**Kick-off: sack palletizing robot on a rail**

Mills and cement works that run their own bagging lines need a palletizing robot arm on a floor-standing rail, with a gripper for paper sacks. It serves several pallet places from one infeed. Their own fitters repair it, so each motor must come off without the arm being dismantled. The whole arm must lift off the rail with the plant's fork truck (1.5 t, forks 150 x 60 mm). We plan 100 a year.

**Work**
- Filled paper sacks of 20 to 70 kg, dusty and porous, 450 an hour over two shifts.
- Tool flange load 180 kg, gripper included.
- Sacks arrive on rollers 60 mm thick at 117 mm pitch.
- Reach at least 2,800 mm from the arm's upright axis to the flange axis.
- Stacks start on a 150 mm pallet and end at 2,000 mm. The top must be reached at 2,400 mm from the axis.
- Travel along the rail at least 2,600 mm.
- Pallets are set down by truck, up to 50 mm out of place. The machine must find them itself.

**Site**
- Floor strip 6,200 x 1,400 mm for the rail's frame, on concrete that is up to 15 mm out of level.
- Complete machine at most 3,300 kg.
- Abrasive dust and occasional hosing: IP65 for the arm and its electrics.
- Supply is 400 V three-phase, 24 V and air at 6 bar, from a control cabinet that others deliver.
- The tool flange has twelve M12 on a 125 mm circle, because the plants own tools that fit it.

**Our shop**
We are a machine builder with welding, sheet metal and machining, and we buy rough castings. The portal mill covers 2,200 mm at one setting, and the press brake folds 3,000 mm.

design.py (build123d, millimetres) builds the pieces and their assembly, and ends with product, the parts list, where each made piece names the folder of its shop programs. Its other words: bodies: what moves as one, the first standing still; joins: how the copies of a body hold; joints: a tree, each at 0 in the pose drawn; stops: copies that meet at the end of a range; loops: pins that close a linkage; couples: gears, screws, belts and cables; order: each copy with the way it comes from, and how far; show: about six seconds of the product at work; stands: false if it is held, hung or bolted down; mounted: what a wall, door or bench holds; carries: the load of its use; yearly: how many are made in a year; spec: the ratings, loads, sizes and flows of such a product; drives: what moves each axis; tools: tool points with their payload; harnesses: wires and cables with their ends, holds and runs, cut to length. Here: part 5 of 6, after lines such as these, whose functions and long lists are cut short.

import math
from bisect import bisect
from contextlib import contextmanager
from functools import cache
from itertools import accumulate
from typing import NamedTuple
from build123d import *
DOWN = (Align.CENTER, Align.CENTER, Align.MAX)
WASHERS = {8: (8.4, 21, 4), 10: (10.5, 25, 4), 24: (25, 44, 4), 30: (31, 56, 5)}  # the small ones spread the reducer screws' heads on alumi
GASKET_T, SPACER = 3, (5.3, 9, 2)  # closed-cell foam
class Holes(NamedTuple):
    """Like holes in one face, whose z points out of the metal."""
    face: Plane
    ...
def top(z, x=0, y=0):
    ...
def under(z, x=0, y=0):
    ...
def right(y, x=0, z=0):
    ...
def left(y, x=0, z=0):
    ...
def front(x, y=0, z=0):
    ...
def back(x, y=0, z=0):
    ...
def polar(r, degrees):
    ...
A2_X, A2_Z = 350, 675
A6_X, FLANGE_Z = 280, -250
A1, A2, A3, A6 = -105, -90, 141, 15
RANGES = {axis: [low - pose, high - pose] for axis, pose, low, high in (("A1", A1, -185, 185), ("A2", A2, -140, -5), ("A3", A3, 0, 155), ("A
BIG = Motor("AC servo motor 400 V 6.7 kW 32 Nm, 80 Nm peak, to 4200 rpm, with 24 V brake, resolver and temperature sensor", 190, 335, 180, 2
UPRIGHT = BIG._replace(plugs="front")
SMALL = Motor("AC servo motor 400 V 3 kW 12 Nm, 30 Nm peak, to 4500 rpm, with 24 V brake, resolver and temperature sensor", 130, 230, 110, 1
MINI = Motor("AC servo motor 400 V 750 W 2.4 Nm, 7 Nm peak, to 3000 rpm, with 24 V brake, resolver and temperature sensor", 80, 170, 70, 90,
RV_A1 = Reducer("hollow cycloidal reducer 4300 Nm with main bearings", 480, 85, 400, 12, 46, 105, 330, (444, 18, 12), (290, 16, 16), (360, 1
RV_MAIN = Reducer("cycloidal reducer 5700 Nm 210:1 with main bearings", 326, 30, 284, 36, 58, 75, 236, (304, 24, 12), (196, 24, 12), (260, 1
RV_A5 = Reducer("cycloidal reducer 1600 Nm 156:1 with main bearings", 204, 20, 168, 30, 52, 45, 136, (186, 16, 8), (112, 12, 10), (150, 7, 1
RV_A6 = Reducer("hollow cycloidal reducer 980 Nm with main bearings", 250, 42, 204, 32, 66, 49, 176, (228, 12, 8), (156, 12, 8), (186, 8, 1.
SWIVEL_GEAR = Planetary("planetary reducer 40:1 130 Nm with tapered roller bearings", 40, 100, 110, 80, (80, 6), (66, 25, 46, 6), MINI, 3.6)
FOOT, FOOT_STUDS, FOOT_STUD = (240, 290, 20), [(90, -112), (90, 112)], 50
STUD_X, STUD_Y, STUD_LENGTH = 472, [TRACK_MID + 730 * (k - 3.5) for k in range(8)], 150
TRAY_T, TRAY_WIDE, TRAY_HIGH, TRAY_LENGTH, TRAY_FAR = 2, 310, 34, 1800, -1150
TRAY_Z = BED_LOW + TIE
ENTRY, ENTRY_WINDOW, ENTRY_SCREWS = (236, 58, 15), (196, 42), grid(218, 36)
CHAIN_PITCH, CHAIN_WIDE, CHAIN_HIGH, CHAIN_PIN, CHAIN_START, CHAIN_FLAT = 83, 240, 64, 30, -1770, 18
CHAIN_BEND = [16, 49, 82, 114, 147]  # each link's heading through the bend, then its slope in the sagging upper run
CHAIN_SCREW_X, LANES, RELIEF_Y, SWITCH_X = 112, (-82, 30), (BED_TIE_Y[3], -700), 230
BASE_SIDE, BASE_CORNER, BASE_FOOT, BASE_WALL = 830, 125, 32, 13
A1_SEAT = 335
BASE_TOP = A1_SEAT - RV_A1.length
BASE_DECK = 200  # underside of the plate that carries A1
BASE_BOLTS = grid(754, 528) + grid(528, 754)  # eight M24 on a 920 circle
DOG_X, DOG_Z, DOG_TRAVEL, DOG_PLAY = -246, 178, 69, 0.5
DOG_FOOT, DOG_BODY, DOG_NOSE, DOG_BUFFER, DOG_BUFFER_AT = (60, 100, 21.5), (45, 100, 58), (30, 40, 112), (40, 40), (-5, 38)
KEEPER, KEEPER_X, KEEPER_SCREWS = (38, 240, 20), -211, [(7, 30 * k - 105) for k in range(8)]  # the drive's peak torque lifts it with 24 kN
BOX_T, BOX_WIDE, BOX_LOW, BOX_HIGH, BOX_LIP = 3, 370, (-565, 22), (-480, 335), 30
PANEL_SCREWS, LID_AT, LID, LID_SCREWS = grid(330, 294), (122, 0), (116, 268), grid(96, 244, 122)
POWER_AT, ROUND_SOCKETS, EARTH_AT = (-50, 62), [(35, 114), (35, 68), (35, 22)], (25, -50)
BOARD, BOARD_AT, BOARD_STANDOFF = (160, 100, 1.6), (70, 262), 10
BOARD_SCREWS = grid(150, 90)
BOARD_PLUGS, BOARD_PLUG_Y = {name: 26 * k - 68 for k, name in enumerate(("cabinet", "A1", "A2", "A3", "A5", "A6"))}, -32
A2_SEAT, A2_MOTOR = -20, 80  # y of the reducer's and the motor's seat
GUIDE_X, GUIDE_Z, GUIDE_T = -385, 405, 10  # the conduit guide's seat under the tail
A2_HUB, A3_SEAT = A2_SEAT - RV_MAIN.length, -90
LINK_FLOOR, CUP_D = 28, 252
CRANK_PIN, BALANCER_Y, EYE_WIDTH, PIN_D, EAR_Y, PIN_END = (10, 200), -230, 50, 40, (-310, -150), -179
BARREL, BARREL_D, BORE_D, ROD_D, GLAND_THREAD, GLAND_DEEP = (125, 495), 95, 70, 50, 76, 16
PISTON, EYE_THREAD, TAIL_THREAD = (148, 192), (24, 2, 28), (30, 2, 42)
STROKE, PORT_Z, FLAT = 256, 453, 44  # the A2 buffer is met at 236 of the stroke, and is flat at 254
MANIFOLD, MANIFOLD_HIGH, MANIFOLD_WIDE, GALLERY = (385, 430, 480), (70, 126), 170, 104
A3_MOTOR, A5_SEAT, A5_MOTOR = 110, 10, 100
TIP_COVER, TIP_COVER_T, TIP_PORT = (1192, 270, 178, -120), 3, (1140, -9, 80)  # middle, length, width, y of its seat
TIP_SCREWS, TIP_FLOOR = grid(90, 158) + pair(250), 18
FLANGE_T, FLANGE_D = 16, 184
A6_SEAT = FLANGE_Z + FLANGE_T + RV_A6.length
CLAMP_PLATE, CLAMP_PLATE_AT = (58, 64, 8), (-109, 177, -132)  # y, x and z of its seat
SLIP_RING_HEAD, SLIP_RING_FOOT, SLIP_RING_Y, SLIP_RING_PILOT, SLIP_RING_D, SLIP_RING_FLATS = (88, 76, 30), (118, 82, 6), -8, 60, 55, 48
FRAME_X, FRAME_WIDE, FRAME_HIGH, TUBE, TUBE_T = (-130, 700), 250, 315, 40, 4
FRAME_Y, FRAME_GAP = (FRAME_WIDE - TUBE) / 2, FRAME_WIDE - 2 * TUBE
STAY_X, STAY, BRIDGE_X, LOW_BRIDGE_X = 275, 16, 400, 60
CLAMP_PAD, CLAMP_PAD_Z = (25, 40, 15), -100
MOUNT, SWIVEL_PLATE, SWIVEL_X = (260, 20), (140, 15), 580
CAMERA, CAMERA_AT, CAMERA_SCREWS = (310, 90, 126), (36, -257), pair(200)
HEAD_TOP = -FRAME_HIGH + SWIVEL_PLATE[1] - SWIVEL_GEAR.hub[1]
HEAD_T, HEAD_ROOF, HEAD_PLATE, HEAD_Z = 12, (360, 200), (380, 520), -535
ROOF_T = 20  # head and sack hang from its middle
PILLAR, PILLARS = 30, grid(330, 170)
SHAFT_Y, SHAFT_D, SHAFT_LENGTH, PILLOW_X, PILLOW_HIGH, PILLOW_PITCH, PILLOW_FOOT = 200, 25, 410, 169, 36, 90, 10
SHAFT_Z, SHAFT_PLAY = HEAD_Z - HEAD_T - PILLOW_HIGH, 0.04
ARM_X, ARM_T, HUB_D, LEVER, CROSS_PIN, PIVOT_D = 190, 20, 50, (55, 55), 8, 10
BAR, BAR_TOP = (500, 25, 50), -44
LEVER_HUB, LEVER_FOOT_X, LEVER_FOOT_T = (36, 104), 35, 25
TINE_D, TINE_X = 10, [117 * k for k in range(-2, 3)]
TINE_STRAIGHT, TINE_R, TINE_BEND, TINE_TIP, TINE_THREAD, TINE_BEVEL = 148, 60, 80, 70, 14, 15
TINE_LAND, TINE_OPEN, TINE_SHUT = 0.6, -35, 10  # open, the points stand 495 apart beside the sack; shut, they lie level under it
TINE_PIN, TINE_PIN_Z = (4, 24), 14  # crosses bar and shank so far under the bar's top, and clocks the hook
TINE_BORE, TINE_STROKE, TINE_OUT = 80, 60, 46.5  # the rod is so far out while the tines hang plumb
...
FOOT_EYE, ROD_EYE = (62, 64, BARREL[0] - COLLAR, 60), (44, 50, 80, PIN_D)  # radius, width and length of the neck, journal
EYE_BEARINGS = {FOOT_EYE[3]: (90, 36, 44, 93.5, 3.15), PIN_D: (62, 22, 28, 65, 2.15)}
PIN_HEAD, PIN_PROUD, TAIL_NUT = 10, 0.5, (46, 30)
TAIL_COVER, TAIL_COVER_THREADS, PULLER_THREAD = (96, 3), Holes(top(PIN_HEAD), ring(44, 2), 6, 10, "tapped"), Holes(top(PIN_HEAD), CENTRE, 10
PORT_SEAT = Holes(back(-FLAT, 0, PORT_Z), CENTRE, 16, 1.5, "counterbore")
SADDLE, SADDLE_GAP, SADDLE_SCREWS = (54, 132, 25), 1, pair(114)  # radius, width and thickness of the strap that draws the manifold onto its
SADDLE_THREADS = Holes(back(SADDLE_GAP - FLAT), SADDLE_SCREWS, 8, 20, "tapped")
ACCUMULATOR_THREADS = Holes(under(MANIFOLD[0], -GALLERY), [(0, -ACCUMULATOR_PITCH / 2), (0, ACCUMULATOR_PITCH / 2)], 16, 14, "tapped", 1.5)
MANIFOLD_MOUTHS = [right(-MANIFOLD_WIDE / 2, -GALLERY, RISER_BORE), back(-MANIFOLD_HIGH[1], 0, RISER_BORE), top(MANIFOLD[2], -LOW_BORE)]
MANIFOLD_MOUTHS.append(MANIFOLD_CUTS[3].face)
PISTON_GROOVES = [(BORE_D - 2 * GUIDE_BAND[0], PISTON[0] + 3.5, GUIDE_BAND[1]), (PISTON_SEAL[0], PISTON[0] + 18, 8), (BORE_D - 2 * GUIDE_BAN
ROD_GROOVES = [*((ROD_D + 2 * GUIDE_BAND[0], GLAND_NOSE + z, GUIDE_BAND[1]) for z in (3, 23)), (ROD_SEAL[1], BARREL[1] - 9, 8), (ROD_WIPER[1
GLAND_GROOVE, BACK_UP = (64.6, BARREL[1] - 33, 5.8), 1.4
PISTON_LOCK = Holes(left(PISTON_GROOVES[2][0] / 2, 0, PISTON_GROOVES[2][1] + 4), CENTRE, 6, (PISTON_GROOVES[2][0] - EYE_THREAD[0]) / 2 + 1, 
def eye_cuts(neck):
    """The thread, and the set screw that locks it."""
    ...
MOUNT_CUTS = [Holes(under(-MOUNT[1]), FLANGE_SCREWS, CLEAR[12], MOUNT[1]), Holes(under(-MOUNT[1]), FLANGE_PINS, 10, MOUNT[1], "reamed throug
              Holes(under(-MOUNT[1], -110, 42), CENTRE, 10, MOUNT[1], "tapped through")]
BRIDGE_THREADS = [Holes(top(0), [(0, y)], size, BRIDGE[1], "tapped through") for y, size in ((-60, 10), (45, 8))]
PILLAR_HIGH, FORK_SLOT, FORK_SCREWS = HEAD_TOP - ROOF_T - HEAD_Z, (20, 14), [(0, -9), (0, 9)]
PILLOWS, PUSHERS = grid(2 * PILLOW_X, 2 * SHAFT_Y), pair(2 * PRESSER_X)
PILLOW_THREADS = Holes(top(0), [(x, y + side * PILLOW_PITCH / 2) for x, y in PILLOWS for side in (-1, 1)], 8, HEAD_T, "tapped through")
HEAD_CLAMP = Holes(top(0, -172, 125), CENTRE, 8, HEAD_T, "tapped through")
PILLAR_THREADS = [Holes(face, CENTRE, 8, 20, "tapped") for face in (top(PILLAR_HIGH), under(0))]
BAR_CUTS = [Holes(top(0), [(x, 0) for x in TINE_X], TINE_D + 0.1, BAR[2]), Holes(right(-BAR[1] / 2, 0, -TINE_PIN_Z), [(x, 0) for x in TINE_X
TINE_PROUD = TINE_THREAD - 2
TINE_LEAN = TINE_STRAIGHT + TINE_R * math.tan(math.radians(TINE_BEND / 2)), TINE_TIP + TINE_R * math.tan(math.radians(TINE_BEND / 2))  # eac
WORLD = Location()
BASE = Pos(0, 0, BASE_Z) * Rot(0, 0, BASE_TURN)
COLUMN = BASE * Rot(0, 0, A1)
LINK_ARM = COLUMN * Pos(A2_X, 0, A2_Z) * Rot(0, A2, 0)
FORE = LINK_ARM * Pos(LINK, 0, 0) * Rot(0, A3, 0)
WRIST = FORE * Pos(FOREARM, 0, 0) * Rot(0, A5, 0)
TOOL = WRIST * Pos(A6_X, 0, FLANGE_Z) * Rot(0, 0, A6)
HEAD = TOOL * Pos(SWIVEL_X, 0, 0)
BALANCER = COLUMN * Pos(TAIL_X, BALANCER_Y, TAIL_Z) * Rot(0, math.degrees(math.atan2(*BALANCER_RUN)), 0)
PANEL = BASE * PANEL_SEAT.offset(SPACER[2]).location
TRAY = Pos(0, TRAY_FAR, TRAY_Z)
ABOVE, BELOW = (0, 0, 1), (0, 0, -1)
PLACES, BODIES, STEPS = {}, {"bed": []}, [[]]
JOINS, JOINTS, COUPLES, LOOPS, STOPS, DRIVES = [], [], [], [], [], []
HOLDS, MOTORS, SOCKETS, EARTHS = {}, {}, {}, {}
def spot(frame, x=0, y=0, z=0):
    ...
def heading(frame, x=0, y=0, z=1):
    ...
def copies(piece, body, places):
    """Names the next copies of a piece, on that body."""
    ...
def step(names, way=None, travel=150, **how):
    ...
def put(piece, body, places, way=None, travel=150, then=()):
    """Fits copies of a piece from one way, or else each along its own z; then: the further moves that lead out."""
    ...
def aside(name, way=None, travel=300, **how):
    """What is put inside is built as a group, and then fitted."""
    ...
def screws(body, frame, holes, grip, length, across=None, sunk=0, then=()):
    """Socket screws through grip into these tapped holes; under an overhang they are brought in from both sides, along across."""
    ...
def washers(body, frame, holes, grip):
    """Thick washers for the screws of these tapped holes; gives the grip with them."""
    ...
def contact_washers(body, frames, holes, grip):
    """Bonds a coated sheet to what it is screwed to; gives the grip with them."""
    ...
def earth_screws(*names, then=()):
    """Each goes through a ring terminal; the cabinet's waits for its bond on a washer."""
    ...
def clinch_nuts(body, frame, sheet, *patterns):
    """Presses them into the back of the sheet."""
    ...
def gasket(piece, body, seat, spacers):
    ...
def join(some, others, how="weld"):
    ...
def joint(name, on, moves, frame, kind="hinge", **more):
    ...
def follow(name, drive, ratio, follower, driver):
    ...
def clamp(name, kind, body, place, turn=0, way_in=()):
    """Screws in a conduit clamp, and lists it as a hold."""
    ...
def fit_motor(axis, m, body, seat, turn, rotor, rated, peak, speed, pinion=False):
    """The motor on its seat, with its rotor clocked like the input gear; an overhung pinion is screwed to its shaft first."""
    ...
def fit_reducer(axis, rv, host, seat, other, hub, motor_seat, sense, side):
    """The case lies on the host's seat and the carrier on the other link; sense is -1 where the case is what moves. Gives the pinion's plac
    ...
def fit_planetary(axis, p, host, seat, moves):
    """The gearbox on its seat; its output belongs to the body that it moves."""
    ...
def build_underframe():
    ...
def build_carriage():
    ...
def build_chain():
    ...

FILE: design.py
def build_main_axes():
    left_side, right_side = heading(COLUMN, 0, 1, 0), heading(COLUMN, 0, -1, 0)
    with aside("foot", ABOVE):
        column = put("Column", "column", COLUMN)
        join(put("A1 tube seal", "column", COLUMN * Pos(0, 0, A1_SEAT + SEAL_Z[RV_A1]), BELOW), column, "press")
        seat = COLUMN * A1_MOTOR_SEAT.location
        pinion = fit_reducer("A1", RV_A1, "column", COLUMN * Pos(0, 0, A1_SEAT) * Rot(0, 0, 180), "carriage", BASE, seat, -1, -1)
        screws("column", COLUMN, A1_THREADS, RV_A1.flange, 110)
        with aside("base with stop", BELOW, 150):
            base, place = put("Base", "carriage", BASE), BASE * TROUGH_FLOOR.location
            with aside("dog", ABOVE, 60):
                put("Stop dog", "stop dog", place)
                buffers = put("Dog buffer", "stop dog", [place * holes.places()[0] for holes in DOG_THREADS], travel=20)
            put("Dog keeper", "carriage", BASE * KEEPER_SEAT.location)
            screws("carriage", BASE, KEEPER_THREADS, KEEPER[2], 40)
            put("Port O-ring", "carriage", BASE * DRAIN_SEAT.places(-DRAIN_SEAT.depth / 2)[0], travel=10)
            put("Drain plug", "carriage", BASE * DRAIN_THREAD.places()[0], travel=20)
            put("Zeroing cartridge", "carriage", BASE * A1_GAUGE.location, travel=30)
        joint("stop dog", "carriage", "stop dog", place * left(0, 0, DOG_FOOT[2] / 2).location, "slide", range=[-DOG_TRAVEL, DOG_TRAVEL])
        STOPS.extend({"joint": "stop dog", "at": at, "between": [buffer, *base]} for at, buffer in zip((-DOG_TRAVEL, DOG_TRAVEL), buffers))
        screws("carriage", BASE * Pos(0, 0, A1_SEAT), hub_threads(RV_A1), BASE_TOP - BASE_DECK, 55)
        clamp("foot", "Trunk clamp", "carriage", BASE * FOOT_CLAMP.location)
    for piece, z in (("Washer M24", BASE_FOOT - 2), ("Base bolt", BASE_FOOT - 2 + WASHERS[24][2])):
        put(piece, "carriage", [BASE * Pos(x, y, z) for x, y in BASE_BOLTS], travel=65)
    fit_motor("A1", UPRIGHT, "column", seat, 180, pinion, 4300, 10700, 105, pinion=True)
    joint("A1", "carriage", "column", COLUMN, range=RANGES["A1"])

    seat = COLUMN * A2_MOTOR_SEAT.location
    pinion = fit_reducer("A2", RV_MAIN, "column", COLUMN * left(A2_SEAT, A2_X, A2_Z).location, "link arm", LINK_ARM, seat, 1, -1)
    screws("column", PLACES["A2 reducer case"], case_threads(RV_MAIN), A2_MOTOR - A2_SEAT - 10, 110)
    put("Oil plug", "column", [COLUMN * p for holes in COLUMN_PLUGS for p in holes.places()], travel=15)
    put("Stop buffer", "column", [COLUMN * face.location for face in A2_BUFFER_SEATS], travel=20)
    link = put("Link arm", "link arm", LINK_ARM, right_side)
    screws("link arm", PLACES["Main reducer carrier"][0], hub_threads(RV_MAIN), LINK_FLOOR, 45)
    fit_motor("A2", BIG, "column", seat, 180, pinion, 5700, 14000, 107)
    joint("A2", "column", "link arm", LINK_ARM * left(A2_SEAT).location, range=RANGES["A2"])
    join(put("Core plug", "link arm", LINK_ARM * LINK_PLUG.location, travel=20), link, "press")
    put("Zeroing cartridge", "link arm", [LINK_ARM * face.location for face in (A2_GAUGE, A3_GAUGE)], travel=30)

    seat = FORE * A3_MOTOR_SEAT.location
    with aside("elbow", left_side):
        forearm = put("Forearm", "forearm", FORE)
        pinion = fit_reducer("A3", RV_MAIN, "forearm", FORE * left(A3_SEAT).location, "link arm", LINK_ARM, seat, -1, -1)
        screws("forearm", FORE, A3_THREADS, RV_MAIN.flange, 65)
        put("Stop buffer", "forearm", [FORE * face.location for face in A3_BUFFER_SEATS + A5_BUFFER_SEATS], travel=20)
        put("Oil plug", "forearm", [FORE * face.location for face in (FORE_FILLER, FORE_DRAIN)], travel=25)
        join(put("Core plug", "forearm", FORE * FORE_PLUG.location, travel=20), forearm, "press")
    screws("link arm", PLACES["Main reducer carrier"][1], hub_threads(RV_MAIN), LINK_FLOOR, 45)
    fit_motor("A3", BIG, "forearm", seat, 0, pinion, 5700, 14000, 114)
    joint("A3", "link arm", "forearm", FORE * left(A3_SEAT).location, range=RANGES["A3"])


def build_wrist():
    seat = WRIST * A5_MOTOR_SEAT.location
    pinion = fit_reducer("A5", RV_A5, "wrist", WRIST * left(A5_SEAT).location, "forearm", FORE, seat, -1, 1)
    hub, case = ((body, PLACES[f"A5 reducer {part}"][0], holes(RV_A5)) for body, part, holes in (("forearm", "carrier", hub_threads), ("wrist", "case", case_threads)))
    screws(*hub, washers(*hub, TIP_FLOOR), 35)
    put("Zeroing cartridge", "forearm", FORE * A5_GAUGE.location, travel=30)
    gasket("Tip gasket", "forearm", FORE * TIP_SEAT.location, TIP_SCREWS)
    put("Tip cover", "forearm", FORE * TIP_SEAT.offset(SPACER[2]).location)
    screws("forearm", FORE, TIP_THREADS, SPACER[2] + TIP_COVER_T, 14)
    put("Tip plug", "forearm", FORE * right(TIP_COVER[3] - SPACER[2] - TIP_COVER_T, *TIP_PORT[:2]).location)
    housing = put("Wrist housing", "wrist", WRIST, heading(seat))
    screws(*case, washers(*case, A5_MOTOR - A5_SEAT - 10), 100)
    put("Oil plug", "wrist", [WRIST * p for holes in WRIST_PLUGS for p in holes.places()], travel=15)
    put("Clamp plate", "wrist", WRIST * CLAMP_PLATE_SEAT.location, travel=30)
    screws("wrist", WRIST, CLAMP_PLATE_THREADS, CLAMP_PLATE[2], 20)
    fit_motor("A5", SMALL, "wrist", seat, 0, pinion, 1590, 3800, 173)
    joint("A5", "forearm", "wrist", WRIST * left(A5_SEAT).location, range=RANGES["A5"])

    seat = WRIST * A6_MOTOR_SEAT.location
    join(put("A6 tube seal", "wrist", WRIST * Pos(A6_X, 0, A6_SEAT + SEAL_Z[RV_A6]), BELOW), housing, "press")
    pinion = fit_reducer("A6", RV_A6, "wrist", WRIST * Pos(A6_X, 0, A6_SEAT) * Rot(0, 0, 90), "tool", TOOL, seat, 1, -1)
    screws("wrist", WRIST, A6_THREADS, RV_A6.flange, 60)
    flange = put("Tool flange", "tool", TOOL, BELOW)
    screws("tool", PLACES["A6 reducer carrier"], hub_threads(RV_A6), FLANGE_T - 9, 20)
    join(put("Flange pin", "tool", [TOOL * p for p in FLANGE_CUTS[-1].places(-14)]), flange, "press")
    put("Zeroing cartridge", "wrist", PLACES["A6 reducer case"][0] * A6_GAUGE.location, travel=30)
    put("Oil plug", "wrist", PLACES["A6 reducer case"][0] * A6_DRAIN.places(-1)[0], travel=15)
    slip_ring = WRIST * SLIP_RING_SEAT.location
    step(copies("Slip ring stator", "wrist", [slip_ring]) + copies("Slip ring rotor", "tool", [slip_ring * Rot(0, 0, A6)]), ABOVE, 200)
    screws("wrist", WRIST, SLIP_RING_THREADS, SLIP_RING_FOOT[2], 14)
    fit_motor("A6", SMALL, "wrist", seat, 180, pinion, 980, 2400, 242, pinion=True)
    joint("A6", "wrist", "tool", TOOL * Pos(0, 0, FLANGE_T + RV_A6.length), range=RANGES["A6"])


def build_balancer():
    """The rod's side is filled to 140 bar, and its 230 of stroke push 0.43 l into 1.86 l of nitrogen. As a real gas it rises to 188 bar at rest,
    227 after a fast move, and 266 if that is made at 55 C. The plug bursts at 350, for which the accumulators are rated.
    The three M24 joints are tightened to 350 Nm, 85 kN, and locked by set screws; the foot eye's neck is skimmed until it then stands square to the manifold.
    It pulls 26 to 35 kN, 50 at most, and takes up to 6.8 kNm off A2."""
    ahead, behind = heading(BALANCER), heading(BALANCER, z=-1)

    def fit_eye(piece, kind, sizes, body, z, way):
        place, (_, wide, inner, *_) = BALANCER * Plane((0, 0, z), (0, 0, way), (0, 1, 0)).location, EYE_BEARINGS[sizes[3]]
        part = put(piece, body, place, heading(BALANCER, z=-way), 40)
        join(put(f"{kind} bearing", body, place), part, "press")
        step(copies(f"{kind} circlip", body, [place * Pos(0, 0, wide / 2)]), in_place="opened")
        put(f"{kind} bush", {"Foot": "column", "Eye": "link arm"}[kind], [place * face.location for face in (top(inner / 2), under(-inner / 2))], travel=30)
        put("Set screw", body, place * eye_cuts(sizes[2])[1].places(8 - (EYE_WIDTH - EYE_THREAD[0]) / 2)[0], travel=20)

    def fit_rings(body, pieces, grooves):
        """Each is stretched or folded into its groove; the rod seal's lips face the oil behind it."""
        for piece, (_, z, wide) in zip(pieces, grooves):
            step(copies(piece, body, [BALANCER * (under(z + wide) if piece == "Rod seal" else top(z)).location]), in_place="opened")

    with aside("counterbalance", turn={"at": spot(BALANCER), "axis": heading(COLUMN, 0, 1, 0), "angle": 9}, path=[[500 * v for v in heading(COLUMN, 0, -1, 0)]]):
        put("Barrel", "barrel", BALANCER)
        put("Port O-ring", "barrel", BALANCER * PORT_SEAT.places(-PORT_SEAT.depth / 2)[0], travel=10)
        put("Manifold", "barrel", BALANCER, heading(BALANCER, -1, 0, 0))
        put("Manifold saddle", "barrel", BALANCER * Pos(0, 0, PORT_Z), heading(BALANCER, 1, 0, 0))
        screws("barrel", PLACES["Manifold saddle"], SADDLE_THREADS, MANIFOLD_HIGH[0] - FLAT + SADDLE_GAP, 45)
        with aside("sealed gland", ahead, 150):
            gland, (_, z, wide) = put("Gland", "barrel", BALANCER), GLAND_GROOVE
            step(copies("Back-up ring", "barrel", [BALANCER * Pos(0, 0, z + wide - BACK_UP)]), in_place="opened")
            step(copies("Gland O-ring", "barrel", [BALANCER * Pos(0, 0, z + 2)]), in_place="opened")
            fit_rings("barrel", ("Rod guide", "Rod guide", "Rod seal", "Rod wiper"), ROD_GROOVES)
        with aside("piston and rod", behind, 500):  # from the cap's end, so that no seal crosses the port
            piston = put("Piston", "balancer rod", BALANCER)
            put("Piston rod", "balancer rod", BALANCER)
            put("Set screw", "balancer rod", BALANCER * PISTON_LOCK.places(9 - PISTON_LOCK.depth)[0], travel=30)
            fit_rings("balancer rod", ("Piston guide", "Piston seal", "Piston guide"), PISTON_GROOVES)
        cap = put("Barrel cap", "barrel", BALANCER, behind)
        join(put("Rod bellows", "barrel", BALANCER), gland, "press")
        fit_eye("Foot eye", "Foot", FOOT_EYE, "barrel", 0, 1)
        fit_eye("Rod eye", "Eye", ROD_EYE, "balancer rod", BALANCER_SPAN, -1)
        put("Accumulator", "barrel", [BALANCER * p for p in ACCUMULATOR_THREADS.places()], travel=20)
        put("Gauge", "barrel", BALANCER * MANIFOLD_MOUTHS[0].location)
        for piece, face in zip(("Bursting plug", "Oil plug", "Filling coupling"), MANIFOLD_MOUTHS[1:]):
            put(piece, "barrel", BALANCER * face.location, travel=15)
    for pin, body, place in (("Tail pin", "column", COLUMN * TAIL_FACE.offset(EYE_WIDTH + 2).location), ("Crank pin", "link arm", LINK_ARM * EAR_FACE.offset(PIN_PROUD).location)):
        put(pin, body, place, travel=200)
    put("Tail cover", "column", PLACES["Tail pin"][0] * Pos(0, 0, PIN_HEAD), travel=20)
    screws("column", PLACES["Tail pin"], TAIL_COVER_THREADS, TAIL_COVER[1], 12)
    put("Tail washer", "column", COLUMN * TAIL_BACK.location)
    nut = COLUMN * TAIL_BACK.offset(WASHERS[30][2]).location
    join(put("Tail nut", "column", nut), put("Nut cap", "column", nut), "press")
    stroke = [-5, STROKE]
    joint("balancer swing", "column", "barrel", BALANCER * left(0).location, range=[-14, 16])
    joint("balancer stroke", "barrel", "balancer rod", BALANCER * Pos(0, 0, BARREL[1]), "slide", range=stroke)
    STOPS.extend({"joint": "balancer stroke", "at": at, "between": piston + end} for at, end in zip(stroke, (cap, gland)))
    LOOPS.append({"between": ["balancer rod", "link arm"], "at": spot(BALANCER, z=BALANCER_SPAN), "axis": heading(COLUMN, 0, 1, 0)})


def build_electrics():
    guide = COLUMN * Pos(GUIDE_SEAT.origin)
    put("Conduit guide", "column", guide, BELOW, 20)
    screws("column", COLUMN, GUIDE_THREADS, GUIDE_T, 25)
    screws("column", COLUMN, CHEEK_THREADS, 0, 10)
    clamp("strut", "Trunk clamp", "column", COLUMN * STRUT_CLAMP.location, 140)
    clamp("guide", "Trunk clamp", "column", guide * GUIDE_CLAMP.places()[0])
    clamp("tail", "Large clamp", "column", COLUMN * TAIL_CLAMP.location, -45)
    for (name, kind, turn), face in zip((("bell tool", "Large", 0), ("bell arm", "Middle", 0), ("cup tool", "Large angle", -40), ("cup arm", "Middle angle", -40)), BELL_CLAMPS + CUP_CLAMPS):
        clamp(name, f"{kind} clamp", "link arm", LINK_ARM * face.location, turn)
    for name, kind, k, turn in (("elbow", "Middle", 1, -18), ("fore tool", "Large", 3, -15), ("fore arm", "Small", 4, -12)):
        clamp(name, f"{kind} clamp", "forearm", FORE * FORE_CLAMPS[k].location, turn)
    clamp("wrist", "Small clamp", "wrist", PLACES["Clamp plate"][0] * WRIST_CLAMP.places()[0])
    clamp("cheek", "Large clamp", "wrist", WRIST * CHEEK_CLAMP.location, -65)
    with aside("junction box", path=[[0, -60, 0], [0, 0, 50], [0, -700, 0]]):
        wrap = put("Box wrap", "carriage", BASE)
        clinch_nuts("carriage", BASE, wrap, WRAP_NUTS)
        join(put("Box side", "carriage", [BASE * right(y).location for y in (BOX_T - BOX_WIDE / 2, BOX_WIDE / 2)], ABOVE, 350), wrap)
    screws("carriage", BASE, BOX_THREADS, contact_washers("carriage", [BASE], BOX_THREADS, BOX_T), 16)
    board = BASE * BOARD_SEAT.location * Pos(0, 0, BOARD_STANDOFF)
    put("Standoff", "carriage", [BASE * p for p in BOARD_THREADS.places()], travel=10)
    put("Converter board", "carriage", board, travel=100)
    HOLDS["board"] = screws("carriage", board, Holes(top(0), BOARD_SCREWS, 3, 0), BOARD[2], 6)[0]
    for turn in (0, 180):  # till now a hand reaches the clamp in the base
        step(copies("Throat plate", "carriage", [BASE * BOX_INSIDE.location * Rot(0, 0, turn)]), path=[[0, -70, 0], [0, 0, 60], [0, -500, 0]])
    screws("carriage", BASE, THROAT_THREADS, 2 * BOX_T, 16)
    throat = BASE * BOX_INSIDE.offset(BOX_T).location
    grommet, = put("Throat grommet", "carriage", throat, travel=30)
    HOLDS["throat"] = {"by": grommet, "at": spot(throat, z=-BOX_T / 2), "along": heading(throat), "after": grommet}
    socket = PANEL * Pos(*POWER_AT, BOX_T)
    gasket("Panel gasket", "carriage", BASE * PANEL_SEAT.location, PANEL_SCREWS)
    with aside("connector panel", heading(PANEL), 40):
        clinch_nuts("carriage", PANEL, put("Box panel", "carriage", PANEL), SOCKET_NUTS, LID_NUTS, PANEL_EARTH)
        put("Power socket", "carriage", socket, travel=30)
        screws("carriage", PANEL, SOCKET_NUTS, 4, 10)
        *spare, data = [PANEL * p for p in SOCKET_HOLES.places()]
        put("Blanking cap", "carriage", spare, travel=20)
        SOCKETS["panel"] = (*put("Round socket", "carriage", data, travel=20), data)
        put("Socket nut", "carriage", [PANEL * p * Rot(180, 0, 0) for p in SOCKET_HOLES.places(-BOX_T)], travel=15)
    screws("carriage", BASE, WRAP_NUTS, SPACER[2] + BOX_T, 10)
    EARTHS.update(panel=("carriage", PANEL * PANEL_EARTH.places()[0] * Rot(0, 0, -90)), base=("carriage", BASE * BASE_EARTH.places()[0] * Rot(0, 0, 180)))
    earth_screws("tie", "underframe", "shelf", "panel", "shelf edge", "base")
    gasket("Lid gasket", "carriage", PANEL * Pos(0, 0, BOX_T), LID_SCREWS)
    put("Converter lid", "carriage", PANEL * Pos(0, 0, BOX_T + SPACER[2]), travel=40)
    screws("carriage", PANEL, LID_NUTS, SPACER[2] + BOX_T, 10)
    put("Power plug", "carriage", socket, travel=30)
    clamp("shelf", "Large clamp", "carriage", Pos(0, SHELF_Y, SHELF_Z) * SHELF_CLAMP.places()[0], 135)


def close_duct():
    """The Track and Tool harnesses lie in the open duct and are wired to the sockets; only now are they earthed, sealed, clamped and covered."""
    under_chain = [[0, 0, 175], [700, 0, 0]]
    earth_screws("cabinet", "carriage")
    earth_screws("bed", then=under_chain)
    place = TRAY * ENTRY_NUTS.face.location
    entry, = put("Cable entry", "bed", place, travel=5, then=under_chain)
    screws("bed", TRAY, ENTRY_NUTS, ENTRY[2], 20, then=under_chain)
    grips = [("entry", entry, place * Pos(0, 0, ENTRY[2] / 2))]
    for body, place, out in (("bed", Pos(0, RELIEF_Y[0], TRAY_Z + TRAY_T), under_chain), ("carriage", Pos(0, RELIEF_Y[1], SHELF_Z), [[0, 20, 0], [0, 0, 70], [700, 0, 0]])):
        grips.append((body, *step(copies("Strain relief", body, [place]), path=out), place * Pos(0, 0, CHAIN_HIGH / 2)))
        screws(body, place, Holes(top(0), RELIEF_SCREWS, 6, 0), 8, 16, then=out)
    HOLDS.update({f"{name} {lane}": {"by": by, "at": spot(place, x), "along": [0, -1, 0], "after": by} for name, by, place in grips for lane, x in zip(("tool", "arm"), LANES)})
    rim, = PLACES["Inlet rim"]
    gasket("Inlet gasket", "bed", rim * RIM_THREADS.face.location, RIM_THREADS.at)
    put("Inlet lid", "bed", rim * RIM_THREADS.face.offset(SPACER[2]).location, travel=120, then=under_chain[1:])
    screws("bed", rim, RIM_THREADS, SPACER[2] + TRAY_T, 10)
    step(copies("Duct hood", "bed", [TRAY]), path=under_chain)
    for holes in TRAY_NUTS:
        screws("bed", TRAY, holes, TRAY_T, 6)


def build_tool():
    with aside("tool frame", BELOW, 100):
        low, high, ends = TUBE / 2 - FRAME_HIGH, -TUBE / 2, (FRAME_X[0] + TUBE / 2, FRAME_X[1] - TUBE / 2)
        lower = put("Camera rail", "tool", TOOL * Pos(0, -FRAME_Y, low))
        between = put("Frame tie", "tool", [TOOL * Pos(x, 0, low) for x in ends]) + put("Swivel plate", "tool", HEAD * Pos(0, 0, SWIVEL_PLATE[1] - FRAME_HIGH))
        lower += put("Frame rail", "tool", TOOL * Pos(0, FRAME_Y, low))
        join(between, lower)
        upper = []
        for rail, y in zip(lower, (-FRAME_Y, FRAME_Y)):
            posts = put("Frame post", "tool", [TOOL * Pos(x, y, -TUBE) for x in ends]) + put("Stay", "tool", TOOL * Pos(STAY_X, y, -TUBE))
            upper += put("Frame rail", "tool", TOOL * Pos(0, y, high))
            join(posts, [rail, upper[-1]])
        join(put("Mount plate", "tool", TOOL) + put("Clamp bridge", "tool", TOOL * Pos(BRIDGE_X, 0, 0)) + put("Frame tie", "tool", TOOL * Pos(ends[1], 0, high)), upper)
        for rail, (y, z) in zip(lower + upper, [(y, z) for z in (low, high) for y in (-FRAME_Y, FRAME_Y)]):
            join(put("Rail cap", "tool", [TOOL * face.location for face in (back(FRAME_X[0], y, z), front(FRAME_X[1], y, z))], travel=20), [rail])
        join(put("Clamp bridge", "tool", TOOL * under(-FRAME_HIGH, LOW_BRIDGE_X).location), lower)
        join(put("Clamp pad", "tool", TOOL * right(-FRAME_WIDE / 2 - CLAMP_PAD[2], ends[0], CLAMP_PAD_Z).location), ["Frame post-1"])
    screws("tool", TOOL, FLANGE_CUTS[2], MOUNT[1], 35, heading(TOOL, 0, 1, 0))
    camera = TOOL * Pos(CAMERA_AT[0], -FRAME_WIDE / 2, CAMERA_AT[1])
    put("Camera", "tool", camera, heading(TOOL, 0, -1, 0))
    screws("tool", camera, CAMERA_THREADS, TUBE_T, 14, sunk=TUBE)
    clamp("mount", "Large clamp", "tool", TOOL * MOUNT_CUTS[-1].places()[0], 180, [[200 * v for v in heading(TOOL, -1, 0, 0)]])
    clamp("post", "Large clamp", "tool", PLACES["Clamp pad"][0], -12)
    clamp("frame", "Large clamp", "tool", PLACES["Clamp bridge"][0] * BRIDGE_THREADS[0].places()[0], 35)
    clamp("frame low", "Small clamp", "tool", PLACES["Clamp bridge"][1] * BRIDGE_THREADS[1].places()[0])
    seat = PLACES["Swivel plate"][0]
    case, output, sun = fit_planetary("swivel", SWIVEL_GEAR, "tool", seat, "head")
    fit_motor("swivel", MINI, "tool", seat * Pos(0, 0, SWIVEL_GEAR.length), 180, seat * Pos(0, 0, SWIVEL_GEAR.length), 85, 130, 180)
    joint("swivel", "tool", "head", seat, range=[-90, 90])
    follow("swivel rotor", "swivel", SWIVEL_GEAR.ratio, sun, output)

def build_head():
    pillars, plate = [HEAD * Pos(x, y, HEAD_Z) for x, y in PILLARS], HEAD * Pos(0, 0, HEAD_Z)
    with aside("head top", BELOW, 50):
        put("Head roof", "head", HEAD * Pos(0, 0, HEAD_TOP))
        put("Pillar", "head", pillars, BELOW)
        screws("head", pillars, PILLAR_THREADS[0], ROOF_T, 35)
    screws("head", PLACES["Swivel plate"], planetary_threads(SWIVEL_GEAR), ROOF_T, 35)
    sides, cylinders = {"near": HEAD, "far": HEAD * Rot(0, 0, 180)}, {}
    for name, side in sides.items():
        place = side * Pos(0, -FORK_AT[0], HEAD_TOP - ROOF_T)
        fork = put("Cylinder fork", "head", place, BELOW)
        screws("head", place, Holes(under(0), FORK_SCREWS, 6, 0), FORK_SLOT[1], 25)
        place = cylinders[name] = side * Plane((0, -FORK_AT[0], FORK_AT[1]), (1, 0, 0), (0, FORK_AT[0] - SHAFT_Y - LEVER[0], SHAFT_Z + LEVER[1] - FORK_AT[1])).location
        with aside(f"{name} ram", heading(place), 150):
            unit = step(copies("Tine cylinder", f"{name} cylinder", [place]) + copies("Tine piston", f"{name} piston", [place]))
            join(put("Cylinder sensor", f"{name} cylinder", place * CYLINDER_SLOTS[name == "far"].location, travel=20), unit[:1], "clamp")
        join(put("Fork pin", "head", place * front(-22.5).location, travel=50), fork, "press")
        DRIVES.append({"joint": f"{name} tines", "by": unit, "rated": 195, "peak": 220, "speed": 180})
    pushers = [plate * Pos(x, y, 0) for x, y in PUSHERS]
    with aside("head bottom", BELOW):
        put("Head plate", "head", plate)
        for place in pushers:
            unit = step(copies("Pusher cylinder", "head", [place]) + copies("Pusher piston", "presser", [place]), ABOVE)
        screws("head", pushers, PUSHER_THREADS, HEAD_T, 20)
        join(put("Cylinder sensor", "head", pushers[0] * PUSHER_SLOT.location, travel=20), ["Pusher cylinder-1"], "clamp")
        put("Valve terminal", "head", plate * Pos(*VALVES_AT), travel=30)
        screws("head", PLACES["Valve terminal"], VALVE_THREADS, HEAD_T, 20)
    screws("head", pillars, PILLAR_THREADS[1], HEAD_T, 30)
    DRIVES.append({"joint": "presser", "by": unit, "rated": 320, "peak": 375, "speed": 300})
    put("Presser plate", "presser", HEAD * Pos(0, 0, PRESSER_Z), BELOW)
    screws("presser", pushers, PUSHER_ROD_THREAD, PRESSER[2], 16)
    joint("presser", "head", "presser", pushers[0] * under(0).location, "slide", range=[0, PRESSER_STROKE])
    clamp("head", "Small angle clamp", "head", plate * HEAD_CLAMP.places()[0])
    knee, shank = Vector(-TINE_LEAN[1], 0), Vector(*polar(1, 180 - TINE_BEND))
    tine_end = Plane(knee + shank * TINE_LEAN[0], (*polar(1, 90 - TINE_BEND), 0), shank).location
    for name, side in sides.items():
        rake, axle = f"{name} rake", side * Pos(0, -SHAFT_Y, SHAFT_Z)
        along = heading(axle, 1, 0, 0)
        with aside(rake, BELOW, 100):
            bar = put("Tine bar", rake, axle * Pos(0, 0, BAR_TOP))
            hubs = put("Rake arm", rake, [axle * back(x).location for x in (-ARM_X, ARM_X)], ABOVE)
            with aside(f"{name} lever", ABOVE, 60):
                hub = put("Lever hub", rake, axle * back(LEVER_HUB[1] / 2).location)
                lever = put("Lever", rake, axle * back(0).location, travel=70)
                feet = put("Lever foot", rake, [axle * face.location for face in (back(-LEVER_FOOT_X), front(LEVER_FOOT_X))], travel=40)
                join(lever + feet, hub)
            join(hubs + feet, bar)
            put("Tine", rake, [axle * Pos(x, 0, BAR_TOP + TINE_PROUD) * Rot(0, 0, 90) * tine_end.inverse() for x in TINE_X], BELOW)
            join(put("Tine pin", rake, [axle * Pos(0, 0, BAR_TOP) * p for p in BAR_CUTS[1].places(-(BAR[1] + TINE_PIN[1]) / 2)], travel=30), bar, "press")
            step(copies("Tine nut", rake, [axle * Pos(x, 0, BAR_TOP) for x in TINE_X]), path=[[0, 0, TINE_THREAD], [60 * v for v in heading(axle, 0, 1, 0)]])
            put("Pillow block", "head", [axle * Pos(x, 0, PILLOW_HIGH) for x in (-PILLOW_X, PILLOW_X)])
            put("Tine shaft", rake, axle * back(0).location * Rot(0, 0, 90), along, SHAFT_LENGTH + 10)
            pins = put("Cross pin", rake, [axle * right(HUB_D / 2, x).location for x in (-ARM_X, ARM_X)], travel=60)
            JOINS.extend([pin, hub, "press"] for pin, hub in zip(pins, hubs))
        pivot = cylinders[name] * Pos(0, 0, CYLINDER_SPAN)
        join(put("Clevis pin", rake, pivot * front(-CLEVIS / 2).location, travel=45), lever, "press")
        joint(f"{name} tines", "head", rake, axle * front(0).location, range=[TINE_OPEN, TINE_SHUT])
        joint(f"{name} cylinder", "head", f"{name} cylinder", cylinders[name] * front(0).location, range=[-1, 3])
        joint(f"{name} piston", f"{name} cylinder", f"{name} piston", cylinders[name] * Pos(0, 0, CYLINDER_BODY[1]), "slide", range=[-TINE_OUT, TINE_STROKE - TINE_OUT])
        LOOPS.append({"between": [f"{name} piston", rake], "at": spot(pivot), "axis": along})
    screws("head", plate, PILLOW_THREADS._replace(face=under(-HEAD_T)), PILLOW_FOOT, 20)


for build in (build_underframe, build_carriage, build_chain, build_main_axes, build_wrist, build_balancer, build_electrics, close_duct, build_tool, build_head):
    build()


# ---------------------------------------------------------------- The show
def rolled(count):
    """The track's place and the hinges in the chain's bend, once so many more links lie in the tray; the upper run follows."""
    whole, share = int(count), count % 1
    before, after = ([0] * (CHAIN_FLAT + n) + CHAIN_BEND + CHAIN[CHAIN_FLAT + len(CHAIN_BEND) + n:] for n in (whole, whole + 1))
    headings = [a + (b - a) * share for a, b in zip(before, after)]
    first, spread = CHAIN_FLAT + len(CHAIN_BEND) + SHOW_LINKS, 8
    lift = math.degrees((CHAIN_END[1] - chain_pivots(headings)[-1][1]) / (spread * CHAIN_PITCH))
    headings[first:first + spread] = [a - lift for a in headings[first:first + spread]]
    change = [a - b for a, b in zip(headings, CHAIN)]
    return {"track": min(chain_pivots(headings)[-1][0] - CHAIN_END[0], 0), **{f"chain {k}": change[k] - change[k - 1] for k in range(CHAIN_FLAT, first)}}


def reach(a2, a3):
    return {"A2": a2, "A3": a3, "A5": -a2 - a3}


def tines(angle):
    return {"near tines": angle, "far tines": angle}


SHOW_LINKS, SHOW_STEPS = 6, 18
SHOW = [
    {"move": {**reach(20, -14), **tines(TINE_OPEN)}, "seconds": 0.9},
    {"move": {**tines(TINE_SHUT), "presser": PRESSER_STROKE}, "seconds": 0.4},
    {"move": reach(-8, -28), "seconds": 0.9},
    *({"move": {**rolled(SHOW_LINKS * t), "A1": 190 * t, "A6": -30 * t, "swivel": 60 * t}, "seconds": 0.12, "steady": True} for t in (k / SHOW_STEPS for k in range(1, SHOW_STEPS + 1))),
    {"move": reach(28, -30), "seconds": 0.9},
    {"move": tines(TINE_OPEN), "seconds": 0.4},
    {"move": {**reach(0, -10), "presser": 0}, "seconds": 0.8}]


# ---------------------------------------------------------------- Wiring
# The cabinet, with its fuses, its drives, its stop button and the contactors that this opens, stands apart; its cables and its air hose end at the inlet plate.
#   400 V, 3 phases, one current-limited drive for each motor: A1, A2, A3 16 A (40 A peak); A5, A6, track 7 A (18 A); swivel 1.8 A (5 A); never all at once
#   Earth: a core in each motor cable, on the leading contact of each plug, and a 16 mm2 bond from the cabinet to the bed, and through the chain to the carriage;
#   straps go on to the underframe, the robot's base and the connector panel, each on a bare face; trays and junction box are screwed on over contact washers
#   24 V brake outputs, two cores in each motor cable: 1.1 A, 0.7 A and 0.4 A; a stop takes them away with the drives' power
#   24 V control supply: converter board 0.2 A and limit switches (Track), fused 2 A; camera 1.7 A, fused 4 A, and valves with their sensors 0.3 A (Tool, Head)
#   The resolvers and temperature sensors of A1 to A6 go to the converter board (Arm), which answers over RS-485 (Data, Track);
#   those of track and swivel go straight to their drives. Air from the cabinet's 6 bar regulator goes to the valves, and on through eight hoses.
#   The Tool harness ends on the slip ring at A6, and the Head harness goes on from its rotor. Over IO-Link the valve terminal reports the air's pressure,
#   each rake's place, and the presser's, which stops short when it meets a sack.
HARNESSES, NEXT_PIN = [], {}
MOTOR_CABLES = {"Main": (4, 13, 16, 1.1), "Wrist": (1, 8.8, 7, 0.7), "Swivel": (0.5, 7.2, 1.8, 0.4)}  # mm2, diameter, amps of phase and brake
RESOLVER = [("EXC_P", "red"), ("EXC_N", "blue"), ("{}_SIN_P", "green"), ("{}_SIN_N", "yellow"), ("{}_COS_P", "grey"), ("{}_COS_N", "pink"), ("{}_TEMP", "white"), ("GND", "brown")]
SCREEN = ("SCREEN", "black", 0)  # a screen's sleeved drain wire
BUS = [("+24V", "brown", 0.2), ("GND", "blue", 0.2), ("BUS_A", "green", 0.05), ("BUS_B", "yellow", 0.05), SCREEN]
MOTOR_PLUG, TOOL_PLUGS = "heavy-duty 36", dict(zip(SLIP_RING_WAYS, ("M17 12", "M17 6", "M12 8", "fitting", "M12 4", "M12 5")))
LARGE, TRUNK, MIDDLE, THIN = "conduit 48", "conduit 40", "conduit 29", "conduit 21"


def harness(name, *holds, **more):
    HARNESSES.append({"name": name, "ends": {}, "holds": {hold: HOLDS[hold] for hold in holds}, "runs": [], "wires": [], "cables": [], **more})
    NEXT_PIN.clear()


def end(name, on, by, mouth, **more):
    HARNESSES[-1]["ends"][name] = {"on": on, "by": by, "at": spot(mouth), "out": heading(mouth), **more}


def through(frame, *points):
    return [spot(frame, *p) for p in points]


def run(start, length, points, stop, **more):
    HARNESSES[-1]["runs"].append({"via": [start, length, *points, stop], **more})


def loop(start, points, stop, cover):
    """A conduit led in a fair curve from hold to hold, and cut to that curve's length."""
    first, last = HOLDS[start], HOLDS[stop]
    way = [Vector(p) for p in (first["at"], *points, last["at"])]
    tangents = [Vector(hold["along"]) * math.copysign(1, chord.dot(Vector(hold["along"]))) for hold, chord in ((first, way[1] - way[0]), (last, way[-1] - way[-2]))]
    curve = Edge.make_spline(way, tangents, scale=False)
    count = round(curve.length / 50)
    run(start, 5 * round(curve.length / 5), [list(curve @ (k / count)) for k in range(1, count)], stop, cover=cover)


def free_pins(name, count):
    first = NEXT_PIN.get(name, 1)
    NEXT_PIN[name] = first + count
    return [str(first + k) for k in range(count)]


def cable(kind, start, stop, cores, pins=free_pins, **more):
    """Its cores take the pins that are given for each end."""
    cores = [[net, a, b, colour, amps] for (net, colour, amps), a, b in zip(cores, pins(start, len(cores)), pins(stop, len(cores)))]
    HARNESSES[-1]["cables"].append({"kind": kind, "from": start, "to": stop, **({"cores": cores} if cores else {}), **more})


def motor_pins(name, count):
    """For U, V, W, earth and the brake. A round power plug has its leading earth contact at 3; a heavy-duty one has a terminal on its earth bar for each cable."""
    if "heavy-duty" not in HARNESSES[-1]["ends"][name]["by"]:
        return list("126345")
    k = int(*free_pins(name, 1))
    return [*(str(3 * k - j) for j in (2, 1, 0)), f"PE{k}", str(17 + 2 * k), str(18 + 2 * k)]


def motor_cable(axis, m, start, stop, loose=False):
    """A screened cable, or its cores as loose wires."""
    size, d, amps, brake = MOTOR_CABLES[m.size]
    phases = [(f"{axis}_{phase}", colour, amps) for phase, colour in zip("UVW", ("brown", "black", "grey"))] + [("PE", "green-yellow", 0)]
    brakes = [(net, f"{colour} {min(size, 1)} mm2", brake) for net, colour in ((f"{axis}_BRAKE", "red"), ("BRAKE_0V", "white"))]
    if loose:
        cores = [(net, f"{colour} {size} mm2", load) for net, colour, load in phases] + brakes
        HARNESSES[-1]["wires"] += [[net, f"{start}.{a}", f"{stop}.{b}", f"{kind} flex 600 V", load] for (net, kind, load), a, b in zip(cores, motor_pins(start, 6), motor_pins(stop, 6))]
    else:
        cable(f"6x{size} screened robot cable", start, stop, phases + brakes, motor_pins, d=d)


def resolver_cable(axis, start, stop):
    cable("8x0.14 screened robot cable, twisted pairs", start, stop, [(net.format(axis), colour, 0.03) for net, colour in RESOLVER] + [SCREEN])


def wire_motor(axis, m, supply=None, reader=None, plug="M23", loose=False):
    case, mouths = MOTORS[axis]
    for name, pins, mouth in zip(("power", "signal"), (6, 12), mouths):
        end(f"{axis} {name}", case, f"{plug} {pins}", mouth, keyed="marked with its axis")
    if supply:
        motor_cable(axis, m, supply, f"{axis} power", loose)
        resolver_cable(axis, reader, f"{axis} signal")


def inlet_end(name, by, hold, length):
    socket, place = SOCKETS[name]
    end(f"{name} inlet", "Inlet plate-1", by, place * under(-10).location, drawn=socket, keyed="coded insert", fitted_in_place=by == "fitting")
    run(f"{name} inlet", length, [], hold)


def earth_end(name):
    screw, (_, place) = HOLDS[f"{name} earth"], EARTHS[name]
    end(f"{name} earth", screw, "ring M6", place * front(0).location, row=heading(place), after=screw)
    return f"{name} earth"


def bond(start, stop):
    HARNESSES[-1]["wires"].append(["PE", f"{earth_end(start)}.1", f"{earth_end(stop)}.1", "16 mm2 flex green-yellow"])


def tool_cables(start, stop):
    """The tool's six lines, between the ends that these functions name for each."""
    def ends(way):
        return start(way), stop(way)

    motor_cable("swivel", MINI, *ends("swivel power"))
    resolver_cable("swivel", *ends("swivel signal"))
    cable("4x0.5 robot cable", *ends("camera"), [("+24V", "brown", 0.85), ("+24V", "white", 0.85), ("GND", "blue", 0.85), ("GND", "black", 0.85)])
    cable("5x0.34 robot cable", *ends("valves"), [("+24V", "brown", 0.1), ("+24V", "white", 0.2), ("GND", "blue", 0.1), ("IO_LINK", "black", 0.02), ("GND", "grey", 0.2)])
    cable("Cat6 screened robot cable", *ends("Ethernet"), [], d=6.5)
    cable("blue PU air hose", *ends("air"), [], d=10)


def chain_runs(lane):
    (x, y0, z0), (x, y1, z1) = (HOLDS[f"{part} {lane}"]["at"] for part in ("bed", "chain"))
    bend_y, rise = CHAIN_START - CHAIN_FLAT * CHAIN_PITCH, [[x, y, z] for y, z in chain_pivots(CHAIN)[-11::2]]
    ramp = [[x, y1, z1], *rise, HOLDS[f"carriage {lane}"]["at"]]
    run(f"entry {lane}", round(HOLDS[f"entry {lane}"]["at"][1] - y0) + 1, [], f"bed {lane}", cover="ties")
    run(f"bed {lane}", round(y0 + y1 - 2 * bend_y + math.pi * (z1 - z0) / 2), [], f"chain {lane}", chain=True)
    run(f"chain {lane}", round(sum(map(math.dist, ramp, ramp[1:]))) + 3, rise[:-1], f"carriage {lane}", cover="ties")


def wire_track():
    harness("Track", "entry arm", "bed arm", "chain arm", "carriage arm", "tie 2", "tie 3", "tie 5", after="@connector panel")
    end("inlet", "Inlet plate-1", MOTOR_PLUG, PLACES["Power socket"][0] * under(-12).location, drawn="Power socket-1")
    run("inlet", 255, [], "entry arm", cover="ties")
    for name, length in (("track signal", 265), ("data", 260)):
        inlet_end(name, "M23 12", "entry arm", length)
    end("motors", "Power socket-2", MOTOR_PLUG, PLACES["Power plug"][0] * HOOD_GLAND.location, drawn="Power plug-1")
    socket, place = SOCKETS["panel"]
    end("data", socket, "M23 12", place * Pos(0, 0, 22))
    bond("bed", "carriage")
    chain_runs("arm")
    run("bed earth", 150, [], "bed arm")
    run("carriage arm", 240, [], "motors", cover="sleeve")
    run("carriage arm", 315, through(WORLD, (45, -640, 1160), (45, -670, 1280)), "data")
    run("carriage arm", 110, [], "carriage earth")
    for name, x in (("power", -6), ("signal", 6)):
        run("carriage arm", 1530, through(WORLD, (150 + x, -560, 1090), (195 + x, -400, 1020), (195 + x, -270, 1015), (x, 0, 990), (x - 195, 270, 1015), (x - 190, 360, 1000), (x - 170, 450, 965)), f"track {name}")
    for axis, m in (("A1", BIG), ("A2", BIG), ("A3", BIG), ("A5", SMALL), ("A6", SMALL)):
        motor_cable(axis, m, "inlet", "motors")
    wire_motor("track", SMALL, "inlet", "track signal inlet")
    cable("4x0.34 screened robot cable, twisted pairs", "data inlet", "data", BUS)
    run("bed arm", 950, through(WORLD, (90, -1725, 735), (200, -1700, 735), (270, -1500, 700)), "tie 3")
    run("tie 3", 838, [], "tie 2")
    run("bed arm", 1130, through(WORLD, (90, -1720, 745), (200, -1760, 735), (270, -1950, 700)), "tie 5")
    for k, hold, length in ((1, "tie 2", 722), (2, "tie 5", 750)):
        end(f"limit {k}", f"Limit switch-{k}", "M12 4", PLACES["Limit switch"][k - 1] * right(-22, 0, 24).location)
        run(hold, length, [], f"limit {k}")
        cable("3x0.34 cable", "data inlet", f"limit {k}", [("+24V", "brown", 0.05), (f"LIMIT_{k}", "white", 0.02), ("GND", "blue", 0.05)])
    for start, stop, length, points in (("tie", "underframe", 145, []), ("shelf", "panel", 190, []), ("shelf edge", "base", 255, [(-325, -430, 1120)])):
        harness(f"{stop.capitalize()} strap", after=HOLDS[f"{start} earth"])
        bond(start, stop)
        run(f"{start} earth", length, through(WORLD, *points), f"{stop} earth")


def wire_arm():
    harness("Data", after=HOLDS["board"])
    HARNESSES[-1]["ends"]["board"] = {"board": "Converter board-1", "ref": "J1"}
    socket, place = SOCKETS["panel"]
    end("socket", "Box panel-1", "M23 12", place * under(-10).location, drawn=socket)
    run("socket", 290, [], "board")
    cable("4x0.34 screened cable, twisted pairs", "socket", "board", BUS)

    # A1 twists this harness, so the motors' cores lie loose and greased in the conduit, as fine-stranded single wires; only the thin resolver cables are screened
    harness("Arm", "throat", "foot", "strut", "guide", "bell arm", "cup arm", "elbow", "fore arm", "wrist", after=HOLDS["board"])
    end("supply", "Box panel-1", MOTOR_PLUG, PLACES["Power socket"][1] * under(-12).location, drawn="Power socket-2")
    run("supply", 305, [], "throat", cover="sleeve")
    run("throat", 90, [], "foot", cover=TRUNK)
    run("foot", 1220, through(BASE, (-70, 0, 135), (0, 0, 260)) + through(COLUMN, (0, 0, 450), (0, 10, 620), (-30, 65, 770), (-110, 165, 795), (-210, 215, 715)), "strut", cover=TRUNK)
    run("strut", 835, through(COLUMN, (-400, 200, 545), (-530, 110, 475), (-580, -50, 458), (-525, -200, 458)), "guide", cover=TRUNK)
    run("guide", 965, through(COLUMN, (-100, -265, 440), (130, -260, 440), (280, -215, 540)), "bell arm", cover=MIDDLE)
    run("bell arm", 1314, through(LINK_ARM, (300, -200, 55), (700, -215, 40), (1050, -225, 10), (1210, -225, 0)), "cup arm", cover=MIDDLE)
    loop("cup arm", through(LINK_ARM, (1365, -355, -140), (1340, -345, -270), (1250, -270, -325), (1135, -200, -310)), "elbow", MIDDLE)
    run("elbow", 526, [], "fore arm", cover=THIN)
    loop("fore arm", through(FORE, (1095, -157, -35), (1210, -158, -60), (1310, -153, -34)), "wrist", THIN)
    branches = {
        "A1": ("guide", BIG, (480, 500), lambda s: through(COLUMN, (-310 + 6 * s, -218, 425), (-300 + 6 * s, -140, 400), (-285 + 6 * s, -55, 435))),
        "A2": ("guide", BIG, (1405, 1280), lambda s: through(COLUMN, (-200, -215, 480 + 8 * s), (-75, -165, 505 + 8 * s), (15, -60, 515 + 8 * s), (100, 35, 525 + 8 * s), (185, 130, 580 + 8 * s), (190, 240, 700), (150, 290 + 20 * s, 800), (200, 330 + 25 * s, 860))),
        "A3": ("elbow", BIG, (1150, 1175), lambda s: through(FORE, (570, -150, 55 + 8 * s), (600 + 8 * s, -60, 135), (540 + 8 * s, 90, 135), (380, 260, 0), (240, 360 + 25 * s, -150), (160, 365 + 25 * s, -175))),
        "A5": ("wrist", SMALL, (555, 560), lambda s: through(WRIST, (232, -160, -75), (228, -95, 6 * s), (175, 0, 20 * s), (160, 110, 18 * s))),
        "A6": ("wrist", SMALL, (395, 440), lambda s: through(WRIST, (238, -160, -75), (234 + 6 * s, -85, -40), (200, 10, -45 - 8 * s)))}
    for k, (axis, (hold, m, lengths, way)) in enumerate(branches.items()):
        HARNESSES[-1]["ends"][f"{axis} reader"] = {"board": "Converter board-1", "ref": f"J{k + 2}", "keyed": "marked with its axis"}
        run(f"{axis} reader", 280, through(BASE, (-390, -0.7 * (BOARD_AT[0] + BOARD_PLUGS[axis]) - 10, 170)), "throat")
        wire_motor(axis, m, "supply", f"{axis} reader", loose=True)
        run(hold, lengths[0], way(-1), f"{axis} power", cover="sleeve")
        run(hold, lengths[1], way(1), f"{axis} signal")


def wire_tool():
    HOLDS["fan"] = {"at": spot(WRIST, 188, 32, 70), "along": heading(WRIST, 0.55, -0.7, 0.45)}
    harness("Tool", "entry tool", "bed tool", "chain tool", "carriage tool", "shelf", "tail", "bell tool", "cup tool", "fore tool", "cheek", "fan", after=HOLDS["shelf"]["by"])
    for name, by in (("air", "fitting"), ("swivel power", "M23 6"), ("Ethernet", "M12 8"), ("tool", "M23 12"), ("swivel signal", "M23 12")):
        inlet_end(name, by, "entry tool", 260 if name == "air" else 255)
    chain_runs("tool")
    run("carriage tool", 170, [], "shelf", cover="sleeve")
    loop("shelf", through(WORLD, (-370, -410, 1065), (-520, -160, 985), (-660, 150, 1020), (-760, 390, 1240), (-780, 430, 1550), (-690, 260, 1790)), "tail", LARGE)
    loop("tail", through(COLUMN, (-335, -305, 700), (-195, -375, 565), (-30, -380, 425), (165, -330, 390), (330, -240, 475)), "bell tool", LARGE)
    run("bell tool", 1355, through(LINK_ARM, (300, -240, -44), (700, -275, -10), (1050, -250, 65), (1240, -235, 80)), "cup tool", cover=LARGE)
    loop("cup tool", through(LINK_ARM, (1375, -400, -70), (1280, -455, -160), (1145, -420, -240), (1015, -320, -310), (890, -225, -385)), "fore tool", LARGE)
    # The supply crosses to the tool frame through the hollow wrist, since a loop outside it could not follow all of A6
    loop("fore tool", through(WRIST, (-245, -220, 140), (-205, -280, -25), (-125, -245, -165), (-35, -105, -208)), "cheek", LARGE)
    run("cheek", 460, through(WRIST, (90, 150, -172), (138, 172, -70), (168, 110, 22)), "fan", cover="sleeve")
    for way, socket, length in zip(SLIP_RING_WAYS, SLIP_RING_SOCKETS, (160, 170, 140, 180, 115, 130)):
        end(way, "Slip ring stator-1", TOOL_PLUGS[way], PLACES["Slip ring stator"][0] * socket.location)
        run("fan", length, [], way)
    tool_cables(lambda way: f"{way if way in INLETS else 'tool'} inlet", str)


def wire_head():
    HOLDS["stay"] = {"tie": "Stay-2", "at": spot(TOOL, STAY_X, FRAME_Y + STAY / 2 + 15, -180), "along": heading(TOOL, -1, 0.3, -0.8)}
    HOLDS["bow"] = {"at": spot(TOOL, 470, 130, 120), "along": heading(TOOL, -0.2, 0.9, -0.4)}
    harness("Head", "mount", "post", "frame", "bow", "stay", "frame low", "head")
    valves = PLACES["Valve terminal"][0]
    for way, tail, length in zip(SLIP_RING_WAYS, ROTOR_SOCKETS, (170, 185, 135, 155, 140, 125)):
        end(f"{way} tail", "Slip ring rotor-1", TOOL_PLUGS[way], PLACES["Slip ring rotor"][0] * tail.location, keyed="coded insert")
        run(f"{way} tail", length, [], "mount")
    loop("mount", through(TOOL, (-210, 12, -82), (-255, -80, -82), (-210, -172, -86)), "post", LARGE)
    loop("post", through(TOOL, (20, -205, -105), (170, -190, -35), (290, -135, 45)), "frame", LARGE)
    loop("frame", through(TOOL, (475, 20, 105)), "bow", "ties")
    loop("bow", through(TOOL, (440, 185, 30), (385, 150, -85)), "stay", THIN)
    loop("stay", through(TOOL, (130, 155, -255), (-30, 160, -265), (-160, 135, -265), (-200, 40, -320), (-110, -35, -350)), "frame low", THIN)
    loop("frame low", through(TOOL, (200, -30, -355), (260, 45, -400), (195, 105, -455), (70, 125, -510), (25, 130, -610), (90, 130, -690), (200, 128, -690), (285, 125, -615), (340, 125, -545)), "head", THIN)
    for name, y in (("power", -18), ("signal", 18)):
        run("frame", 190, through(TOOL, (480, y / 2 - 15, 85)), f"swivel {name}")
    for name, socket, y, length in zip(("camera", "Ethernet"), CAMERA_SOCKETS, (5, -5), (555, 560)):
        end(name, "Camera-1", TOOL_PLUGS[name], PLACES["Camera"][0] * socket.location)
        run("frame", length, through(TOOL, (470, y - 35, 30), (470, y - 50, -80), (400, 2 * y - 130, -205)), name)
    for name, x, length in (("valves", -15, 228), ("air", 15, 282)):
        end(name, "Valve terminal-1", TOOL_PLUGS[name], valves * VALVE_INLETS.location * Pos(x, 0))
        run("head", length, [], name)
    wire_motor("swivel", MINI, plug="M17")
    tool_cables(lambda way: f"{way} tail", str)

    rams = [(f"Tine cylinder-{k + 1}", place * left(CYLINDER_D / 2 + 12, 0, z).location) for k, place in enumerate(PLACES["Tine cylinder"]) for z in CYLINDER_PORTS]
    rams += [(f"Pusher cylinder-{k + 1}", PLACES["Pusher cylinder"][k] * right(-PUSHER[0] / 2 - 14, 0, z).location) for k in (1, 0) for z in PUSHER_PORTS]
    ways = [(300, [(-104, -200, -365), (-40, -172, -312)]), (225, [(-74, -220, -385), (-24, -222, -360)]),
            (530, [(-104, -140, -385), (-92, 60, -380), (-60, 150, -318)]), (560, [(-80, -140, -400), (-80, 100, -400), (-50, 212, -354)]),
            (445, [(-112, -110, -430), (-92, -72, -490), (-45, -58, -524), (20, -62, -526), (90, -95, -524)]), (400, [(-76, -130, -440), (-56, -100, -505), (0, -92, -522), (75, -112, -510)]),
            (220, [(-132, -135, -435), (-152, -130, -490)]), (165, [(-107, -110, -425), (-137, -105, -445)])]
    for k, ((ram, port), at, (length, points)) in enumerate(zip(rams, VALVE_PORTS, ways)):
        harness(f"Hose {k + 1}")
        end("valve", "Valve terminal-1", "fitting", valves * Pos(*at, VALVES[2] + 10))
        end("port", ram, "fitting", port)
        run("valve", length, through(HEAD, *points), "port")
        cable("blue PU air hose", "valve", "port", [], d=6)
    leads = [(400, [(-75, -50, -400), (-100, -90, -400), (-85, -200, -430), (-76, -290, -480)]),
             (500, [(-70, 0, -395), (-125, -100, -400), (-125, -210, -440), (-98, -292, -485)]),
             (410, [(-120, -25, -412), (-140, -110, -410), (-140, -210, -450), (-118, -292, -490)])]
    for k, (sensor, socket, (length, points)) in enumerate(zip(PLACES["Cylinder sensor"], VALVE_INPUTS, leads)):
        harness(f"Sensor {k + 1}")
        end("sensor", f"Cylinder sensor-{k + 1}", "lead", sensor * left(SENSOR[2] / 2, 0, 1).location)
        end("input", "Valve terminal-1", "M8 3", valves * socket.location, keyed="marked with its cylinder")
        run("sensor", length, through(HEAD, *points), "input")
        cable("3x0.14 robot cable", "sensor", "input", [("+24V", "brown", 0.02), ("GND", "blue", 0.02), (f"PLACE_{k + 1}", "black", 0.01)], lambda name, count: list("134"), d=3)


for wire in (wire_track, wire_arm, wire_tool, wire_head):
    wire()

if __name__ == "__main__":
    assembly = Compound(children=[
        *[place * make_foot_plate() for place in PLACES["Foot plate"]],  # Foot plate
        *[place * make_leg() for place in PLACES["Leg"]],  # Leg
        *[place * make_sill() for place in PLACES["Sill"]],  # Sill
        *[place * make_sill_tie() for place in PLACES["Sill tie"]],  # Sill tie
        *[place * make_post() for place in PLACES["Post"]],  # Post
        *[place * make_sill_cap() for place in PLACES["Sill cap"]],  # Sill cap
        *[place * make_levelling_pad() for place in PLACES["Levelling pad"]],  # Levelling pad
        *[place * make_rod(24, FOOT_STUD, DOWN) for place in PLACES["Foot stud"]],  # Foot stud
        *[place * make_nut(24, 36, 21.5) for place in PLACES["Nut M24"]],  # Nut M24
        *[place * make_rod(24, STUD_LENGTH, DOWN) for place in PLACES["Levelling stud"]],  # Levelling stud
        *[place * make_nut(24, 36, 12) for place in PLACES["Jam nut M24"]],  # Jam nut M24
        *[place * make_bed_beam() for place in PLACES["Bed beam"]],  # Bed beam
        *[place * make_bed_tie() for place in PLACES["Bed tie"]],  # Bed tie
        *[place * make_rack_seat() for place in PLACES["Rack seat"]],  # Rack seat
